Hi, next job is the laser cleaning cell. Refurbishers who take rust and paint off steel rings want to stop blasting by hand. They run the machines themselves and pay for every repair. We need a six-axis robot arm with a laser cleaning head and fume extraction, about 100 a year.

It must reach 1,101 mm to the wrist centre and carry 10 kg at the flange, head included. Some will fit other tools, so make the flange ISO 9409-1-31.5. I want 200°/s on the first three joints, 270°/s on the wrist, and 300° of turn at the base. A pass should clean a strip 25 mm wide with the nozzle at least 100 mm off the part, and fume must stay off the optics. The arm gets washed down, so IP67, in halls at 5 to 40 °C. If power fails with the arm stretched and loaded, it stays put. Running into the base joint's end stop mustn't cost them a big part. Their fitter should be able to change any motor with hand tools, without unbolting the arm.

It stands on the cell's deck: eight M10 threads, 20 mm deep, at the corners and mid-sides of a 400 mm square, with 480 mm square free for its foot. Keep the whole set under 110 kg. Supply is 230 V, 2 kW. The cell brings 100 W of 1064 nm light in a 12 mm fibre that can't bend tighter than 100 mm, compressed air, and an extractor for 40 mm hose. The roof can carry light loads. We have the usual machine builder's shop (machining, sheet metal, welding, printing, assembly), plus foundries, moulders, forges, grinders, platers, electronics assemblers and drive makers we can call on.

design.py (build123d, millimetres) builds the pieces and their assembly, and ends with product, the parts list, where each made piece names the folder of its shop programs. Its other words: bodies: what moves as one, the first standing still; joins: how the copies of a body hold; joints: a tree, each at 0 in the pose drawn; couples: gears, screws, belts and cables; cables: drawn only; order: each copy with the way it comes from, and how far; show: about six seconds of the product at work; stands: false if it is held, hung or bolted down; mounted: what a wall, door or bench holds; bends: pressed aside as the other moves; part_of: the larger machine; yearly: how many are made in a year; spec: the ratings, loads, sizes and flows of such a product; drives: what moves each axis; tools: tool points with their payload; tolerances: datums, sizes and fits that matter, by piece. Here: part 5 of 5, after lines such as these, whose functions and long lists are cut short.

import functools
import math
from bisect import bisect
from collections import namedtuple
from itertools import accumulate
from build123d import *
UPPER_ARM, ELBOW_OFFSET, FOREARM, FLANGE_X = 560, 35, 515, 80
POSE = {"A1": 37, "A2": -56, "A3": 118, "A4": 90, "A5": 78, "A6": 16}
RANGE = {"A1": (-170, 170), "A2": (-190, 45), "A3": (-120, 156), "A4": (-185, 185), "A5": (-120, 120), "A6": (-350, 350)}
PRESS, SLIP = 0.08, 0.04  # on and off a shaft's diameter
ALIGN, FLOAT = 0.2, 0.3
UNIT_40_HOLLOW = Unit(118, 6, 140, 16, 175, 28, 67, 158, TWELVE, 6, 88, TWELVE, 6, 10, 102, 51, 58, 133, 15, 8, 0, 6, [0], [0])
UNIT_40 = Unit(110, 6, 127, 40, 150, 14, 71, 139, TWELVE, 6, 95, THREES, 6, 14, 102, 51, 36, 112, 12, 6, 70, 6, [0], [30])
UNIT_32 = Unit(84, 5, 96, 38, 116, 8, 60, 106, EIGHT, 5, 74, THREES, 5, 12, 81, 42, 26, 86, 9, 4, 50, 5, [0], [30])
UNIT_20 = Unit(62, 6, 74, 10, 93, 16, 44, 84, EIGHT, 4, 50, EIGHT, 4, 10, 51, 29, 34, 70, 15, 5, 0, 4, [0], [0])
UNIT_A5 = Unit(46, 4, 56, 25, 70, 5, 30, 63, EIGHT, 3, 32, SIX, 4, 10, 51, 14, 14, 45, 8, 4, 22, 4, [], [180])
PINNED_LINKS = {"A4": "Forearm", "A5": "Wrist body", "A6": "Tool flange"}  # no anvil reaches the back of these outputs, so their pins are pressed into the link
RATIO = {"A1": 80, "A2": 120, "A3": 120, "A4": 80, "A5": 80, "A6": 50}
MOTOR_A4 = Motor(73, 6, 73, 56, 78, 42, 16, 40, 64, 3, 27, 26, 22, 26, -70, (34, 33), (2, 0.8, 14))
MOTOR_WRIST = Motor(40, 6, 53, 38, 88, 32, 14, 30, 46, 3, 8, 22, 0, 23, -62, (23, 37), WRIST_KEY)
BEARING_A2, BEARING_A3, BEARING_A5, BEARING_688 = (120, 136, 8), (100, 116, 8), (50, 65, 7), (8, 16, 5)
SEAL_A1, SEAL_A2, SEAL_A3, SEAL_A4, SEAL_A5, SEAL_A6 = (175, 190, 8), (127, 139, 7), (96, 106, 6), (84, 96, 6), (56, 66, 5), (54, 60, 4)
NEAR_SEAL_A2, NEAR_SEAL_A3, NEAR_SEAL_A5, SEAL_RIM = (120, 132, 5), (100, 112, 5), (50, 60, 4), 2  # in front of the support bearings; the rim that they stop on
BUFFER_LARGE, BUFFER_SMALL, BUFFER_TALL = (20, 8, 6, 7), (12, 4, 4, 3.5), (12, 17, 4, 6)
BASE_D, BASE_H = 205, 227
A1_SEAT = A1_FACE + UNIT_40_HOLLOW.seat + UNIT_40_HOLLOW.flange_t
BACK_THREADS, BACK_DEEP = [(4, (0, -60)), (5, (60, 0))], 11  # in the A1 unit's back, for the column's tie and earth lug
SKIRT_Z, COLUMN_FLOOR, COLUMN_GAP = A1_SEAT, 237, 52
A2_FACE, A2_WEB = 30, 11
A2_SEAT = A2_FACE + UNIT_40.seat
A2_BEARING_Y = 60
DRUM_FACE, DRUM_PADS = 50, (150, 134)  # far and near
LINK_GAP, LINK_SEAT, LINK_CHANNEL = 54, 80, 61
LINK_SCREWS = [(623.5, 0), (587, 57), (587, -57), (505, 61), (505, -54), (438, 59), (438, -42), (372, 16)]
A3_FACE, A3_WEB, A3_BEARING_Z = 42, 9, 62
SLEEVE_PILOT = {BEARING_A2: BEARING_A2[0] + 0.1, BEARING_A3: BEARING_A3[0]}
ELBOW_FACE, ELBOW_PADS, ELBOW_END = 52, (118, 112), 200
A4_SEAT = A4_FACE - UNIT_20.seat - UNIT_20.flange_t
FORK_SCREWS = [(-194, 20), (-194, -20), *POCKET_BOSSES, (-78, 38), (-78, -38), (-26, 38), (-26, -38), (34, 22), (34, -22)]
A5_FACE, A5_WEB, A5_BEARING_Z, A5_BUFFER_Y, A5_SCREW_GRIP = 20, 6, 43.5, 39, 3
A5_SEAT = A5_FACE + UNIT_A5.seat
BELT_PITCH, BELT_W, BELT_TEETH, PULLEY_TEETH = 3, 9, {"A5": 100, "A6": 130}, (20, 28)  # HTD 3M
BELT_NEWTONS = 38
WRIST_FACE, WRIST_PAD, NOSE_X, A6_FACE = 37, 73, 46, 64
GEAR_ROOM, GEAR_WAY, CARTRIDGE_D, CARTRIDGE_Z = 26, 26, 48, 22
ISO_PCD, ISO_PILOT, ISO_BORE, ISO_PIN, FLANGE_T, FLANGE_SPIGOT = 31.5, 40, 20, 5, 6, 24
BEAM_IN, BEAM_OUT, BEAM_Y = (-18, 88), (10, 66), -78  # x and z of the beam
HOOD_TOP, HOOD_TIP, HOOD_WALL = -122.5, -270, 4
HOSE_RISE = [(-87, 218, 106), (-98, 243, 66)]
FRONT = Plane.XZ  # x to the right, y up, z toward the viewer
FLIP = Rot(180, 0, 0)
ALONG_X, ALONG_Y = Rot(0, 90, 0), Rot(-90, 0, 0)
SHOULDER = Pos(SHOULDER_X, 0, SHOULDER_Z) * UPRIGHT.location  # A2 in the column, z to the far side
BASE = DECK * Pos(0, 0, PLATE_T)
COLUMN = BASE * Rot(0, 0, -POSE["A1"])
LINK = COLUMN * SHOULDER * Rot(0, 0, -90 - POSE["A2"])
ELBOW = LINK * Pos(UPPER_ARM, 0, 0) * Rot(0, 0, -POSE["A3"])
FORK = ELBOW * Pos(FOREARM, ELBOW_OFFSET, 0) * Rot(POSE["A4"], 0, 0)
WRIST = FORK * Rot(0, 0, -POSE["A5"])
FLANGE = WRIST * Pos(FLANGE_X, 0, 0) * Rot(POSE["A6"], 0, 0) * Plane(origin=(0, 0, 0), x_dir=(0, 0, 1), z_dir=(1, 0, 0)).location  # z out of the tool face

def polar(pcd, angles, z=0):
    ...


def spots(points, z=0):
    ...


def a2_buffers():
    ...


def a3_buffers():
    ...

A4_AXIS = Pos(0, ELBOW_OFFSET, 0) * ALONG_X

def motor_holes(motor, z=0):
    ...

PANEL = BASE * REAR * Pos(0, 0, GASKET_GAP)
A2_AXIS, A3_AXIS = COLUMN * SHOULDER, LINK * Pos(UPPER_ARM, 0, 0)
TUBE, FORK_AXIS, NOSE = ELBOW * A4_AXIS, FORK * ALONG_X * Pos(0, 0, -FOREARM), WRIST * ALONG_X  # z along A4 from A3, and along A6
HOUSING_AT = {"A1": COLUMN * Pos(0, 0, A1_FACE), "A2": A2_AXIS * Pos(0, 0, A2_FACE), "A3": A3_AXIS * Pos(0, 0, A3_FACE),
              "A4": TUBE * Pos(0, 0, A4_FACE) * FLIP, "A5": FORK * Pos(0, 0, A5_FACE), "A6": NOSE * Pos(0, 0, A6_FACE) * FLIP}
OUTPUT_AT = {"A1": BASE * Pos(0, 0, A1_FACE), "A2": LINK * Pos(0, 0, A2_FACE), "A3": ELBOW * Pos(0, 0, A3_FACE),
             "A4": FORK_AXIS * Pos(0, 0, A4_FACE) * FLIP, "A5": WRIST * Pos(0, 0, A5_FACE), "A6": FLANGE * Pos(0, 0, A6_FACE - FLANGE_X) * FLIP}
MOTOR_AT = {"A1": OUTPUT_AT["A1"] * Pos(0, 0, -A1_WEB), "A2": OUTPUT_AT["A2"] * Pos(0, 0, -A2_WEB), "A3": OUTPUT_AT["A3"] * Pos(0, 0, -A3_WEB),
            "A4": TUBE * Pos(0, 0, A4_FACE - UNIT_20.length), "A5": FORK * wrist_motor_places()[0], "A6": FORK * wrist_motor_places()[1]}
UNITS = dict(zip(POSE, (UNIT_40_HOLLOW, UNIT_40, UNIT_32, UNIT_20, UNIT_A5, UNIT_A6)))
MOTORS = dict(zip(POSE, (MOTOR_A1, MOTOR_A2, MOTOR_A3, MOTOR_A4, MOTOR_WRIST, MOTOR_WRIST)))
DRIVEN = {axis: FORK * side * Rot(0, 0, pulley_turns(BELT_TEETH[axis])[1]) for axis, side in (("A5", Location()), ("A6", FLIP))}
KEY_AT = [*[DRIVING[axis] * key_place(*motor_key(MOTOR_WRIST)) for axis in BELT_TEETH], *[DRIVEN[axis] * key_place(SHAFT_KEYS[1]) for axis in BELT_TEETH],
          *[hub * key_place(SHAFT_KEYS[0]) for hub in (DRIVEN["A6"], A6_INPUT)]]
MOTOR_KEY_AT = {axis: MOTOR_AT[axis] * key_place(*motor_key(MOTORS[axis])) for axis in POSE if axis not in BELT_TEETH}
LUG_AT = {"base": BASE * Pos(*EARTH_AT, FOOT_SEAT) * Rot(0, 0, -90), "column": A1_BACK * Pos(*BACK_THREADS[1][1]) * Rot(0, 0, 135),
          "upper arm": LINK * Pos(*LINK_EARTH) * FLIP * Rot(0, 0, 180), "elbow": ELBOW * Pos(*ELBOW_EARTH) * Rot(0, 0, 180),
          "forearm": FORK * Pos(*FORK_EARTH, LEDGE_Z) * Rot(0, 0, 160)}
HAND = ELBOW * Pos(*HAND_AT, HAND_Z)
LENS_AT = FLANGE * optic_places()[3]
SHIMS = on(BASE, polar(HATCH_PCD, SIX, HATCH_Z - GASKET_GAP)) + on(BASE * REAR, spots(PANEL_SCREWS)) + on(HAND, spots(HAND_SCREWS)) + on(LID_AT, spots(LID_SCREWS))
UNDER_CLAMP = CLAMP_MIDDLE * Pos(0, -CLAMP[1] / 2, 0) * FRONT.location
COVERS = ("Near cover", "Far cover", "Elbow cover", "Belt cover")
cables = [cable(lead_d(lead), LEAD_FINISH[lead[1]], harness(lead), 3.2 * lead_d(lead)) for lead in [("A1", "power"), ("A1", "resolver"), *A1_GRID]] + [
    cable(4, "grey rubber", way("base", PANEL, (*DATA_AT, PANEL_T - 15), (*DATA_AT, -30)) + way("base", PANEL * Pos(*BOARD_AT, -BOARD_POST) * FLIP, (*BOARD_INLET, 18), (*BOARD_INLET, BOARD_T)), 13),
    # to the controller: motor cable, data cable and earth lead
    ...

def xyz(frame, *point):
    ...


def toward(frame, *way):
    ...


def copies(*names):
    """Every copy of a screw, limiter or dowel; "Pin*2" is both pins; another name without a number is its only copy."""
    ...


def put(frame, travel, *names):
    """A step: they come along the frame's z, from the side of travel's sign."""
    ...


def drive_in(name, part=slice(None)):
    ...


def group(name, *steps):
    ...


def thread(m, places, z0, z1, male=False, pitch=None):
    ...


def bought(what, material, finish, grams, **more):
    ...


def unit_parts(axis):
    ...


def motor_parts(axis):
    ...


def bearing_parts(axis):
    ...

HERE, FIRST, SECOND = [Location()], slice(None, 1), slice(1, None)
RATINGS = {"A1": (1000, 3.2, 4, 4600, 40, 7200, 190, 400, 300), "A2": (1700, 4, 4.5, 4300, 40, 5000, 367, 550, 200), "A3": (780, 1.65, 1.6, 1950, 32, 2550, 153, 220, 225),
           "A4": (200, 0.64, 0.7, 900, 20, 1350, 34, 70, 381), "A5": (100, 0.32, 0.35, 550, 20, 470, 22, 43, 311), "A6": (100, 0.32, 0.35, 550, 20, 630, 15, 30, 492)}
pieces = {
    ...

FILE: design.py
    "Hose clip": bought("worm drive hose clip 40-60", "stainless steel", "blackened steel", 22),
    "Conduit loop": bought("segmented cable conduit, 88 mm", "TPE", "#1c1c1e plastic", 520, flexible=True),
    "Conduit span": bought("segmented cable conduit, 88 mm", "TPE", "#1c1c1e plastic", 950, flexible=True),
    "Cable star": bought("slit cable star 72, strain relief for three lines", "rubber NBR", "black rubber", 55),
    "Suction hose": bought("corrugated suction hose, 40 mm bore", "TPE", "#1c1c1e plastic", 170, flexible=True),
    "Hanger ring": bought("spring balancer 1-3 kg with rope, stop, snap hook and conduit ring", "PA6", "black plastic", 60),
    "Balancer": bought("spring balancer 1-3 kg with rope, stop, snap hook and conduit ring", "steel", "zinc steel", 700),
    "Workpiece": bought("rusty steel ring, to be cleaned", "steel", "#5a3220 paint", 16000, prop=True),
}
pieces["Deck bolt"]["hosted"] = True
for axis, (watts, torque, brake, motor_grams, size, unit_grams, *_) in RATINGS.items():
    unit, motor = UNITS[axis], MOTORS[axis]
    what = f"AC servomotor {watts} W, {torque} N m, 230 V{', hollow shaft' * bool(motor.bore)}, with resolver and 24 V brake {brake} N m"
    for name, finish, share in zip(motor_parts(axis), ("black paint", "ground steel"), (0.75, 0.25)):
        pieces[name] = bought(what, "steel", finish, round(share * motor_grams))
    kind = "sealed hollow unit" if motor.bore else "high-torque unit" if axis in ("A2", "A3") else "short-cup unit" if axis in BELT_TEETH else "unit"
    what = f"strain wave reducer with crossed roller bearing, {kind} made to order, size {size}, {RATIO[axis]} to 1, with hardened and ground housing, for {axis}"
    for name, finish, share in zip(unit_parts(axis), ("blackened steel", "ground steel", "steel"), (0.45, 0.33, 0.22) if axis in BELT_TEETH else (0.58, 0.23, 0.19)):
        pieces[name] = bought(what, "alloy steel", finish, round(share * unit_grams))
    pieces[f"{axis} flexspline"]["threads"] = thread(unit.out_m, polar(unit.out_pcd, unit.out_angles), 0, unit.out_depth)
for axis in ("A2", "A3"):
    motor = MOTORS[axis]
    pieces[f"{axis} rotor"]["threads"] = thread(motor.m, HERE, motor.shaft_len, motor.shaft_len - 2 * motor.m - 2)
for axis, sizes in zip([*POSE, "A2 near", "A3 near", "A5 near"], (SEAL_A1, SEAL_A2, SEAL_A3, SEAL_A4, SEAL_A5, SEAL_A6, NEAR_SEAL_A2, NEAR_SEAL_A3, NEAR_SEAL_A5)):
    pieces[f"{axis} seal"] = bought("rotary shaft seal {} x {} x {}, FKM with PTFE lip".format(*sizes), "rubber FKM", "black rubber", round(sizes[0] * sizes[2] / 25))
for axis, sizes, grams in (("A2", BEARING_A2, 130), ("A3", BEARING_A3, 110), ("A5", BEARING_A5, 52)):
    for name, share in zip(bearing_parts(axis), (0.6, 0.4)):
        pieces[name] = bought("thin section bearing {} x {} x {}, radial, sealed".format(*sizes), "bearing steel", "ground steel", round(share * grams))
for axis, (d, high, m, length) in (("A1", BUFFER_SMALL), ("A2", BUFFER_LARGE), ("A3", BUFFER_LARGE), ("A5", BUFFER_TALL)):
    pieces[f"{axis} buffer"] = bought(f"rubber stop buffer {d} x {high}, stud M{m} with thread lock", "rubber", "white rubber" if axis == "A2" else "black rubber", round(d * high / 25), threads=thread(m, HERE, 0, -length, True))
for axis, teeth in BELT_TEETH.items():
    pieces[f"{axis} belt"] = bought(f"timing belt HTD 3M, {BELT_W} wide, endless, {teeth * BELT_PITCH} long, {teeth} teeth, set to {BELT_NEWTONS} N a strand", "rubber", "black rubber", round(teeth * 0.06), flexible=True)
    pieces[f"{axis} motor"]["threads"] = thread(MOTOR_WRIST.m, motor_holes(MOTOR_WRIST), 0, -MOTOR_WRIST.flange_t)
pieces["A1 circular spline"]["threads"] = [hole for m, at in BACK_THREADS for hole in thread(m, spots([at], UNIT_40_HOLLOW.length), 0, -BACK_DEEP)]
pieces["A4 circular spline"]["threads"] = thread(MOTOR_A4.m, motor_holes(MOTOR_A4, UNIT_20.length), 0, -8)

BOTTOM_SHIMS, PANEL_SHIMS, HAND_SHIMS, LID_SHIMS = (copies(f"Gasket shim*{len(SHIMS)}")[part] for part in (slice(6), slice(6, 14), slice(14, -4), slice(-4, None)))
bodies = {
    "base": copies("Base"),
    "column": copies("Column", "A1 circular spline", "A1 housing screw", "A1 guide tube", "Tube O-ring-1", "Column cable tie", "Tie screw, thread lock-1", "Earth lug-2", "Earth screw-2",
                     "A1 dowel-2", "A2 dowel-2", "End cap-1", "A2 near seal",
                     "A2 buffer*2", "Gauge cap-1", "A2 circular spline", "A2 housing screw", "A2 bearing outer ring",
                     "Near gasket", "Near cover", "Near cover limiter", "Near cover screw, thread lock", "Far gasket", "Far cover", "Far cover limiter", "Far cover screw, thread lock"),
    "upper arm": copies("Upper arm", "A2 seal", "A2 flexspline", "A2 output screw", "A2 motor", "A2 motor screw", "A2 bearing inner ring", "A2 sleeve", "A2 sleeve screw, thread lock", "A2 zero mark", "A3 buffer*2", "Gauge cap-2",
                        "Upper arm cable tie", "Tie screw, thread lock-2", "Earth lug-3", "Earth screw-3", "A2 dowel-1", "A3 dowel-2", "End cap-2", "A3 near seal",
                        "A3 circular spline", "A3 housing screw", "A3 bearing outer ring", "Elbow gasket*2", "Far elbow cover", "Near elbow cover", "Elbow cover limiter", "Elbow cover screw, thread lock"),
    "elbow": copies("Elbow housing", "A3 seal", "A3 flexspline", "A3 output screw", "A3 motor", "A3 motor screw", "A3 bearing inner ring", "A3 sleeve", "A3 sleeve screw, thread lock", "A3 zero mark",
                    "A4 motor", "A4 motor screw", "A4 circular spline", "A4 housing screw", "A4 seal", "A3 dowel-1", "A4 dowel-2", "A4 tail bush", "Elbow cable tie",
                    "Earth lug-4", "Earth screw-4", *HAND_SHIMS, "Hand hole gasket", "Hand hole cover", "Hand hole screw", "Test port screw, thread lock"),
    "forearm": copies("Forearm", "Wear ring", "A4 dowel-1", "Earth lug-5", "Earth screw-5", "A5 near seal", "Throat screw, thread lock",
                      "A4 flexspline", "A4 output screw", "A4 guide tube", "Cable bush", "Throat plug", "Throat O-ring-1", "A5 buffer*2", "Motor plate*2", "Belt tension screw, thread lock", "A5 motor", "A5 motor screw, thread lock", "A6 motor",
                      "A6 motor screw, thread lock", "A5 belt", "A6 belt", "A5 circular spline", "A5 housing screw, thread lock", "A5 bearing outer ring", "Belt gasket*2", "Belt cover*2", "Belt cover limiter", "Belt cover screw, thread lock"),
    "wrist": copies("Wrist body", "A5 seal", "A5 flexspline", "A5 output screw", "A5 bearing inner ring", "Mitre housing", "Cartridge O-ring-1", "Mitre bearing outer ring*2", "A6 circular spline", "Seal ring",
                    "A6 seal", "A6 housing screw", "A5 dowel", "Cartridge screw, thread lock"),
    "head": copies("Tool flange", "A6 flexspline", "A6 output screw", "A6 dowel", "Tool pin", "Tool adapter", "Adapter screw, thread lock", "Head plate", "Head screw, thread lock", "Scanner body", "Scanner screw, thread lock", "Collimator",
                   "Fold mirror", "Galvanometer*2", "Galvanometer dowel", "Optic screw, thread lock", "Field lens", "Lens snout", "Snout screw", "Lens purge fitting",
                   *LID_SHIMS, "Lid gasket", "Scanner lid", "Lid screw", "Suction hood", "Hood screw, thread lock", "Purge fitting", "Scanner driver", "Driver screw, thread lock",
                   "Signal plug", "Purge valve", "Valve screw", "Stay*2", "Stay screw, thread lock", "Clamp half*2", "Clamp washer*2", "Clamp bolt, thread lock", "Hose ring", "Hose ring screw, thread lock", "Conduit loop", "Cable star", "Suction hose", "Hose clip"),
    **{f"{axis} rotor": copies(f"{axis} rotor", f"{axis} key", f"{axis} wave generator", *[f"{axis} end screw, thread lock"] * (not MOTORS[axis].bore)) for axis in ("A1", "A2", "A3", "A4")},
    "A5 rotor": copies("A5 rotor", "Wrist key-1", "Motor pulley-1", "Motor pulley screw, thread lock-1"),
    "A5 input": copies("A5 wave generator", "Wrist key-3", "Driven pulley-1", "Driven pulley screw, thread lock-1"),
    "A6 rotor": copies("A6 rotor", "Wrist key-2", "Motor pulley-2", "Motor pulley screw, thread lock-2"),
    "mitre shaft": copies("Mitre shaft", "Wrist key-4", "Driven pulley-2", "Driven pulley screw, thread lock-2", "Mitre bearing inner ring*2", "Mesh shim-1", "Wrist key-5", "Mitre gear-1", "Mitre gear screw, thread lock-1"),
    "A6 input": copies("A6 wave generator", "Mesh shim-2", "Wrist key-6", "Mitre gear-2", "Mitre gear screw, thread lock-2"),
}
LINKS = list(bodies)[:7]
AXES = dict(zip(POSE, (BASE * Pos(0, 0, SKIRT_Z) * FLIP, A2_AXIS * FLIP, A3_AXIS * FLIP, TUBE * Pos(0, 0, ELBOW_END), FORK * FLIP, FLANGE)))


def fit(frame, d, z, position=0.05):
    return {"at": xyz(frame, 0, 0, z), "d": d, "size": "H7", "position": position}


def hinge(name, carrier, moves, frame, **more):
    return {"name": name, "type": "hinge", "on": carrier, "moves": moves, "at": xyz(frame), "axis": toward(frame), **more}


def reducer(follows, axis, sign):
    return {"follows": follows, "drive": axis, "ratio": sign * RATIO[axis], "between": copies(f"{axis} wave generator", unit_parts(axis)[axis != "A1"]), "unit": True}


def key_in(k):
    return put(KEY_AT[k - 1], 3, f"Wrist key-{k}")


def motor_key_in(axis):
    return put(MOTOR_KEY_AT[axis], 7, f"{axis} key")


def cover_steps(frame, way, gasket, cover, name, part=slice(None)):
    """The limiters are pressed in on the bench, and the gasket is stuck round them."""
    return [group(cover, (cover,), put(frame, 8 * -way, *copies(f"{name} limiter")[part]), put(frame, 8 * -way, gasket)), put(frame, 34 * way, f"@{cover}"),
            drive_in(f"{name} screw, thread lock", part)]


def earth(link):
    k = list(LUG_AT).index(link)
    return [put(LUG_AT[link], 8, f"Earth lug-{k + 1}"), drive_in("Earth screw", slice(k, k + 1))]


def dowels_in(axis):
    """Those that are pressed into the reducer, on the bench."""
    unit, names = UNITS[axis], copies(f"{axis} dowel")
    out, flange = names[:len(unit.out_pins)], names[len(unit.out_pins):]
    return [put(OUTPUT_AT[axis], -12, *out)] * (axis not in PINNED_LINKS) + [put(HOUSING_AT[axis], 12 if axis in ("A1", "A4") else -12, name) for name in flange]


def wrist_motor_steps(axis, k):
    """The belt is hooked over the motor's pulley and slides onto the plain one. The plate is then drawn back until each strand
    carries BELT_NEWTONS, which the span's note shows, and screwed down."""
    frame = MOTOR_AT[axis]
    return [group(f"{axis} drive", motor_parts(axis), put(frame, 25, f"Motor plate-{k}"), drive_in(f"{axis} motor screw, thread lock"), key_in(k), put(frame, 15, f"Motor pulley-{k}"),
                  drive_in("Motor pulley screw, thread lock", slice(k - 1, k))),
            put(frame, 110, f"@{axis} drive"), {"put": copies(f"{axis} belt"), "in_place": "wound"}, drive_in("Belt tension screw, thread lock", slice(4 * k - 4, 4 * k))]


def shoulder_steps(axis, frame, k):
    """A2 and A3: the reducer from the far side, all else from the near one. The motor goes last, through the sleeve, and comes out again that way.
    Through the hole in the reducer's back the wave generator is turned to meet the key, and then screwed on."""
    return [group(f"{axis} reducer", unit_parts(axis), *dowels_in(axis)), put(frame, 70, f"@{axis} reducer"), drive_in(f"{axis} housing screw"), drive_in(f"{axis} output screw"),
            group(f"{axis} support", (f"{axis} sleeve",), put(frame, 35, *bearing_parts(axis))), put(frame, -70, f"@{axis} support"), drive_in(f"{axis} sleeve screw, thread lock"),
            group(f"{axis} servo", motor_parts(axis), motor_key_in(axis)), put(frame, -200, f"@{axis} servo"), drive_in(f"{axis} motor screw"), drive_in(f"{axis} end screw, thread lock"), put(frame, 6, f"End cap-{k}")]


# The arm is built on a stand, with the base open. The harness goes in first, with the A1 reducer, and is drawn on into each link before that link's motor is fitted.
arm = [
    group("A1 tube", ("A1 guide tube",), put(BASE, -195, "Tube O-ring-1")),
    group("A1 reducer", unit_parts("A1"), *dowels_in("A1"), put(BASE, 200, "@A1 tube"), put(BASE, 10, "Column cable tie"), drive_in("Tie screw, thread lock", FIRST), *earth("column")),
    group("column", ("Column",), *[put(COLUMN * place, 9, f"A2 buffer-{k + 1}") for k, place in enumerate(a2_buffers())], put(A2_AXIS, -10, "Gauge cap-1"), put(A2_AXIS, -55, "A2 near seal"),
          put(BASE, -75, "@A1 reducer"), drive_in("A1 housing screw")),
    group("A1 drive", motor_parts("A1"), motor_key_in("A1"), put(BASE, -6, "A1 tail bush")),
    group("stop", ("Stop block",), put(FRONT.location, 5, "A1 buffer-1"), put(FRONT.location, -5, "A1 buffer-2")),
    # Two guide studs in the A1 output's threads pass the base's web first, and lead the greased flange square into the lip.
    ("Base",), put(BASE, 10, "A1 seal"), put(BASE, 190, "@column"), drive_in("A1 output screw"), put(BASE, -225, "@A1 drive"), drive_in("A1 motor screw"),
    put(BASE, 26, "Stop dowel"), put(BASE, 35, "@stop"), drive_in("Stop block screw"),

    group("upper arm", ("Upper arm",), put(LINK, 9, "A2 seal"), put(LINK, -28, "A3 near seal"), drive_in("A2 zero mark"), put(LINK, -10, "Gauge cap-2"), *earth("upper arm"),
          put(LINK, -25, "Upper arm cable tie"), drive_in("Tie screw, thread lock", SECOND), *[put(LINK * place, 9, f"A3 buffer-{k + 1}") for k, place in enumerate(a3_buffers())]),
    put(LINK * ALONG_X, 200, "@upper arm"), *shoulder_steps("A2", LINK, 1),

    group("A4 servo", motor_parts("A4"), motor_key_in("A4")),
    group("A4 drive", unit_parts("A4"), *dowels_in("A4"), put(TUBE, -30, "@A4 servo"), drive_in("A4 motor screw"), put(TUBE, -6, "A4 tail bush")),
    group("elbow", ("Elbow housing",), put(ELBOW, 8, "A3 seal"), drive_in("A3 zero mark"), put(TUBE, 130, "@A4 drive"), drive_in("A4 housing screw"), put(TUBE, 8, "A4 seal")),
    put(LINK * ALONG_X, 200, "@elbow"), *shoulder_steps("A3", ELBOW, 2), {"put": copies("Elbow cable tie"), "in_place": "tied"},

    # Through the hand hole the A4 motor is plugged in, and the wrist's leads are fed into the guide tube.
    group("forearm", ("Forearm",), put(OUTPUT_AT["A4"], 14, "A4 dowel-1"), put(TUBE, -12, "Wear ring"), put(TUBE, -85, "A4 guide tube")), put(TUBE, 135, "@forearm"), drive_in("A4 output screw"),
    *earth("elbow"), put(TUBE, 12, "Cable bush"), *earth("forearm"),
    group("throat plug", ("Throat plug",), put(TUBE, -6, "Throat O-ring-1")), put(TUBE, 10, "@throat plug"), drive_in("Throat screw, thread lock"), put(TUBE, 8, "A5 buffer*2"), put(FORK, -14, "A5 near seal"),
    group("wrist", ("Wrist body",), put(OUTPUT_AT["A5"], 26, "A5 dowel"), put(WRIST, 7, "A5 seal")), put(TUBE, 100, "@wrist"),
    group("A5 reducer", unit_parts("A5"), *dowels_in("A5"), key_in(3), put(FORK, 14, "Driven pulley-1"), drive_in("Driven pulley screw, thread lock", FIRST)),
    put(FORK, 40, "@A5 reducer"), drive_in("A5 housing screw, thread lock"), drive_in("A5 output screw"),
    group("flange", ("Tool flange",), put(OUTPUT_AT["A6"], 12, "A6 dowel"), put(FLANGE, 8, "Tool pin")),
    group("A6 reducer", unit_parts("A6"), *dowels_in("A6"), put(NOSE, -14, "Mesh shim-2"), key_in(6), put(NOSE, -14, "Mitre gear-2"), drive_in("Mitre gear screw, thread lock", SECOND),
          put(NOSE, 8, "@flange"), drive_in("A6 output screw")),
    group("seal ring", ("Seal ring",), put(NOSE, 6, "A6 seal")),
    put(NOSE, 45, "@A6 reducer"), put(NOSE, 30, "@seal ring"), drive_in("A6 housing screw"),
    group("mitre cartridge", ("Mitre housing",), put(FORK, 32, *bearing_parts("A5")), put(FORK, 13, "Cartridge O-ring-1"),
          put(FORK, 7, "Mitre bearing outer ring-1", "Mitre bearing inner ring-1"), put(FORK, -7, "Mitre bearing outer ring-2", "Mitre bearing inner ring-2"),
          put(FORK, 45, "Mitre shaft"), put(FORK, 14, "Mesh shim-1"), key_in(5), put(FORK, 14, "Mitre gear-1"), drive_in("Mitre gear screw, thread lock", FIRST),
          key_in(4), put(FORK, -14, "Driven pulley-2"), drive_in("Driven pulley screw, thread lock", SECOND)),
    put(FORK, -48, "@mitre cartridge"), drive_in("Cartridge screw, thread lock"),
    *wrist_motor_steps("A5", 1), *wrist_motor_steps("A6", 2),

    # With all leads plugged in and tied, the covers go on, and the base is shut last.
    *cover_steps(FORK, 1, "Belt gasket-1", "Belt cover-1", "Belt cover", slice(len(FORK_SCREWS))),
    *cover_steps(FORK, -1, "Belt gasket-2", "Belt cover-2", "Belt cover", slice(len(FORK_SCREWS), None)),
    put(HAND, 6, "Hand hole gasket"), put(HAND, 6, *HAND_SHIMS), {"put": copies("Hand hole cover"), "path": [[3 * v for v in toward(HAND)], [90 * v for v in toward(HAND, 0, 1, 0)]]}, drive_in("Hand hole screw"),
    *cover_steps(LINK, 1, "Elbow gasket-1", "Far elbow cover", "Elbow cover", slice(len(LINK_SCREWS))),
    *cover_steps(LINK, -1, "Elbow gasket-2", "Near elbow cover", "Elbow cover", slice(len(LINK_SCREWS), None)),
    *cover_steps(LINK, 1, "Far gasket", "Far cover", "Far cover"), *cover_steps(LINK, -1, "Near gasket", "Near cover", "Near cover"),
    group("connector plate", ("Connector plate",), put(PANEL, 12, "Board stud*4"), put(PANEL, 16, "Motor socket"), drive_in("Socket screw, thread lock"), put(PANEL, 17, "Data socket"), put(PANEL, -14, "Data socket nut"),
          put(PANEL, 12, "Vent"), put(PANEL, -9, "Vent nut"), put(PANEL, -9, "Standoff*4"), put(PANEL, -5, "Resolver board"), drive_in("Board screw")),
    group("bottom cover", ("Bottom cover",), put(BASE, -12, "Tie stud"), put(BASE, 10, "Base cable tie"), put(BASE, 8, "Tie nut")),
    put(BASE, -10, "Bottom gasket"), put(BASE, -10, *BOTTOM_SHIMS), put(BASE, -45, "@bottom cover"), drive_in("Bottom cover screw"),
    put(PANEL, 5, "Connector gasket"), put(PANEL, 5, *PANEL_SHIMS), put(PANEL, 25, "@connector plate"), drive_in("Connector plate screw"),
    drive_in("Test port screw, thread lock"),  # after the leak test
]

order = [
    {"put": copies("Floor plate")}, drive_in("Deck bolt"), put(BASE, 20, "Base pin", "Diamond pin"),
    *[step for step in arm if "group" in step], group("arm", *[step for step in arm if "group" not in step]),
    put(BASE, 20, "@arm"), *[{"put": copies("Foot bolt")[k::2], "path": [[0, 0, 47], [0, way * 200, 0]]} for k, way in enumerate((-1, 1))], *earth("base"),

    put(FLANGE, 20, "Tool adapter"), drive_in("Adapter screw, thread lock"),
    group("scanner", ("Scanner body",), put(FLANGE, 30, "Fold mirror"), put(FLANGE * ALONG_Y, 7, "Galvanometer dowel-1"), put(FLANGE * ALONG_X, 7, "Galvanometer dowel-2"),
          put(FLANGE * ALONG_Y, 52, "Galvanometer-1"), put(FLANGE * ALONG_X, 52, "Galvanometer-2"),
          drive_in("Optic screw, thread lock", slice(4, 6)), drive_in("Optic screw, thread lock", slice(6, None)), put(LENS_AT, 10, "Field lens"), put(LENS_AT, 15, "Lens snout"), drive_in("Snout screw"),
          put(FLANGE, 5, "Lid gasket"), put(FLANGE, 5, *LID_SHIMS), put(FLANGE, 5, "Scanner lid"), drive_in("Lid screw")),
    group("head", ("Head plate",), put(FLANGE, 5, "@scanner"), drive_in("Scanner screw, thread lock"), put(LENS_AT, 105, "Suction hood"), drive_in("Hood screw, thread lock"),
          put(FLANGE, 6, "Purge fitting"), put(FLANGE, 16, "Lens purge fitting"),
          put(FLANGE, 5, "Purge valve"), drive_in("Valve screw"), put(FLANGE, 5, "Stay*2"), drive_in("Stay screw, thread lock")),
    # The collimator ends the laser's fibre, so it goes in on the robot, after the head's screws; until then its port is capped.
    put(FLANGE, 8, "@head"), drive_in("Head screw, thread lock"), put(FLANGE * ALONG_Y, 22, "Collimator"), drive_in("Optic screw, thread lock", slice(4)),
    put(FLANGE * ALONG_X, 120, "Scanner driver"), drive_in("Driver screw, thread lock"), put(FLANGE * ALONG_Y, 10, "Signal plug"),
    group("conduit", ("Conduit loop",), put(FLANGE * ALONG_Y, -25, "Cable star")),
    put(FLANGE, 5, "Clamp half-2"), put(FLANGE, 45, "@conduit"), put(FLANGE, 45, "Clamp half-1"), put(FLANGE, 5, "Clamp washer*2"), drive_in("Clamp bolt, thread lock"), put(UNDER_CLAMP, 5, "Hose ring"), drive_in("Hose ring screw, thread lock"),
    put(FLANGE, 14, "Hose clip"), {"put": copies("Suction hose"), "in_place": "threaded"},
    put(BASE, -10, "Balancer", "Hanger ring"), {"put": copies("Conduit span"), "in_place": "threaded"},
    put(PANEL, 12, "Motor plug"), put(PANEL, 10, "Data plug"), put(BASE, 10, "Workpiece"),
]

product = {
    "name": "Six-axis robot arm with laser cleaning head",
    "yearly": 100,
    "part_of": "laser cleaning cell",
    "stands": False,
    "mounted": copies("Floor plate", "Deck bolt", "Balancer", "Workpiece"),  # the balancer hangs from the cell's roof, and the work lies on its fixture plate
    "pieces": pieces,
    "bodies": bodies,
    "joins": [copies(a, b) + [how] for a, b, how in (
        ("Base pin", "Floor plate", "press"), ("Diamond pin", "Floor plate", "press"), ("Tool pin", "Tool flange", "press"),
        ("Tie stud", "Bottom cover", "press"), *[(stud, "Connector plate", "press") for stud in copies("Board stud*4")],
        ("Motor plug", "Motor socket", "press"),  # pushed in, and locked by the socket's lever
        ("A1 seal", "Base", "press"), ("A2 seal", "Upper arm", "press"), ("A3 seal", "Elbow housing", "press"), ("A4 seal", "Elbow housing", "press"),
        ("A5 seal", "Wrist body", "press"), ("A6 seal", "Seal ring", "press"), ("A1 guide tube", "A1 circular spline", "press"), ("A4 guide tube", "Forearm", "press"),
        ("A2 near seal", "Column", "press"), ("A3 near seal", "Upper arm", "press"), ("A5 near seal", "Forearm", "press"), ("Wear ring", "Forearm", "press"),
        ("Cable bush", "A4 guide tube", "press"), ("A1 tail bush", "A1 motor", "press"), ("A4 tail bush", "A4 motor", "press"), ("Elbow cable tie", "A3 motor", "tie"),
        ("End cap-1", "A2 circular spline", "press"), ("End cap-2", "A3 circular spline", "press"),
        *[(name, cover, "press") for cover in COVERS[:2] for name in copies(f"{cover} limiter")],
        *[(name, ("Far elbow cover", "Near elbow cover")[k // len(LINK_SCREWS)], "press") for k, name in enumerate(copies("Elbow cover limiter"))],
        *[(name, f"Belt cover-{k // len(FORK_SCREWS) + 1}", "press") for k, name in enumerate(copies("Belt cover limiter"))],
        ("A2 bearing inner ring", "A2 sleeve", "press"), ("A3 bearing inner ring", "A3 sleeve", "press"), ("A5 bearing inner ring", "Mitre housing", "press"),
        *[(name, PINNED_LINKS.get(axis, f"{axis} flexspline") if k < len(unit.out_pins) else f"{axis} circular spline", "press")
          for axis, unit in UNITS.items() for k, name in enumerate(copies(f"{axis} dowel"))],
        *[(name, part, "press") for dowel, part in (("Stop dowel", "Base"), ("Galvanometer dowel", "Scanner body")) for name in copies(dowel)],
        # gap-filling retaining compound of medium strength, which a puller breaks
        ("A2 bearing outer ring", "Column", "glue"), ("A3 bearing outer ring", "Upper arm", "glue"), ("A5 bearing outer ring", "Forearm", "glue"),
        *[(f"Mitre bearing {ring} ring-{k}", part, "glue") for k in (1, 2) for ring, part in (("outer", "Mitre housing"), ("inner", "Mitre shaft"))],
        ("Fold mirror", "Scanner body", "glue"), ("Clamp half-1", "Conduit loop", "clamp"), ("Cable star", "Conduit loop", "press"), ("Hose clip", "Suction hose", "clamp"),
        ("Hanger ring", "Conduit span", "clamp"),
        ("Suction hose", "Suction hood", "press"),  # pushed onto the spigot, where the clip holds it
    )],
    "bends": [["Conduit loop-1", "Forearm-1"], ["Conduit span-1", "Upper arm-1"], ["Conduit span-1", "Elbow housing-1"]],
    "joints": [  # The ranges are the bare arm's. Head and hoses allow less at the wrist
        *[hinge(axis, LINKS[k], LINKS[k + 1], AXES[axis], range=[end - POSE[axis] for end in RANGE[axis]]) for k, axis in enumerate(POSE)],
        *[hinge(f"{axis} rotor", carrier, f"{axis} rotor", MOTOR_AT[axis]) for axis, carrier in zip(POSE, ("base", "upper arm", "elbow", "elbow", "forearm", "forearm"))],
        hinge("A5 input", "forearm", "A5 input", HOUSING_AT["A5"]),
        hinge("mitre shaft", "wrist", "mitre shaft", DRIVEN["A6"] * Pos(0, 0, CARTRIDGE_Z)),
        hinge("A6 input", "wrist", "A6 input", NOSE * Pos(0, 0, NOSE_X)),
    ],
    "couples": [
        reducer("A1 rotor", "A1", -1), reducer("A2 rotor", "A2", 1), reducer("A3 rotor", "A3", 1), reducer("A4 rotor", "A4", -1), reducer("A5 input", "A5", 1), reducer("A6 input", "A6", -1),
        {"follows": "A5 rotor", "drive": "A5 input", "between": ["Motor pulley-1", "Driven pulley-1"], "belt": "A5 belt-1"},
        {"follows": "mitre shaft", "drive": "A6 input", "ratio": -1, "between": ["Mitre gear-1", "Mitre gear-2"]},
        {"follows": "A6 rotor", "drive": "mitre shaft", "between": ["Motor pulley-2", "Driven pulley-2"], "belt": "A6 belt-1"},
    ],
    "drives": [{"joint": axis, "by": copies(*motor_parts(axis)), "rated": rated, "peak": peak, "speed": speed, "brake": True, **({"with": "A5"} if axis == "A6" else {})}
               for axis, (*_, rated, peak, speed) in RATINGS.items()],
    "tools": [{"on": "Tool flange-1", "at": xyz(FLANGE), "payload_kg": 10}],  # the arm's rating, of which the head takes 5 kg
    "tolerances": {
        "Column": {"datums": [[BASE_D / 2 - 10, 0, A1_SEAT], [UNIT_40_HOLLOW.body / 2, 0, A1_SEAT + 5]],
                   "features": [fit(SHOULDER, BEARING_A2[1] + ALIGN, -A2_BEARING_Y - 4), fit(SHOULDER, UNIT_40.body, A2_SEAT - 5)]},
        "Upper arm": {"datums": [[UNIT_40.out / 2 - 2, 0, A2_FACE], [UNIT_40.spigot / 2, 0, A2_FACE - 2]],
                      "features": [fit(Location(), SLEEVE_PILOT[BEARING_A2], 2 - DRUM_FACE, 0.1), fit(Pos(UPPER_ARM, 0), BEARING_A3[1] + ALIGN, -A3_BEARING_Z - 4, 0.09),
                                   fit(Pos(UPPER_ARM, 0), UNIT_32.body, LINK_SEAT - 5, 0.09)]},
        "Elbow housing": {"datums": [[UNIT_32.out / 2 - 1, 0, A3_FACE], [UNIT_32.spigot / 2, 0, A3_FACE - 2]],
                          "features": [fit(Location(), BEARING_A3[0], 2 - ELBOW_FACE, 0.03), fit(A4_AXIS, UNIT_20.body, A4_SEAT - 5, 0.1)]},
        "Forearm": {"features": [fit(Location(), BEARING_A5[1] + ALIGN, -A5_BEARING_Z - 4), fit(Location(), UNIT_A5.body, A5_SEAT - 3)]},
        "Tool flange": {"datums": [[0, ISO_PILOT / 2 - 1, 0], [ISO_BORE / 2, 0, -3]], "features": [fit(polar(ISO_PCD, [0])[0], ISO_PIN, -3, position=0.02)]},
        "Tool adapter": {"datums": [[0, ISO_PILOT / 2 - 1, 0], [(ISO_BORE - 1.5 * SLIP) / 2, 0, -3]], "features": [fit(polar(ISO_PCD, [0])[0], ISO_PIN, 3, position=0.02)]},
    },
    "cables": cables,
    "order": order,
    "show": [
        {"move": {"A1": -8, "A2": 2, "A3": -6, "A5": -4, "A6": 8}, "seconds": 0.8},
        {"move": {"A1": 8, "A2": -2, "A3": 4, "A5": 6, "A6": -8}, "seconds": 1.2, "steady": True},
        {"move": {"A1": -16, "A2": 4, "A3": -10, "A5": -10, "A6": 14}, "seconds": 1.2, "steady": True},
        {"move": {"A1": -30, "A2": -24, "A3": -12, "A4": -25, "A5": -122, "A6": 25}, "seconds": 1.6},
        {"move": {"A1": 0, "A2": 0, "A3": 0, "A4": 0, "A5": 0, "A6": 0}, "seconds": 1.6},
    ],
    # Grams: the arm's 54 kg, and by estimate 36 kg of floor plate and 6 kg of head, hoses and hanger. Volts and watts are the controller's. IP67 is the arm's, not the head's.
    # Liquid gasket seals the reducers' flanges, the sleeves and the wear ring. The vent keeps the inside at the outside's pressure.
    "spec": {"grams": 96000, "volts": 230, "watts": 2000, "ip": 67,
             "flows": [{"of": "air", "bar": 0.1, "in": xyz(FLANGE, BEAM_OUT[0], HOOD_TIP + 3, BEAM_OUT[1]), "out": xyz(FLANGE, *HOSE_RISE[0]), "bore": 30}]},
}
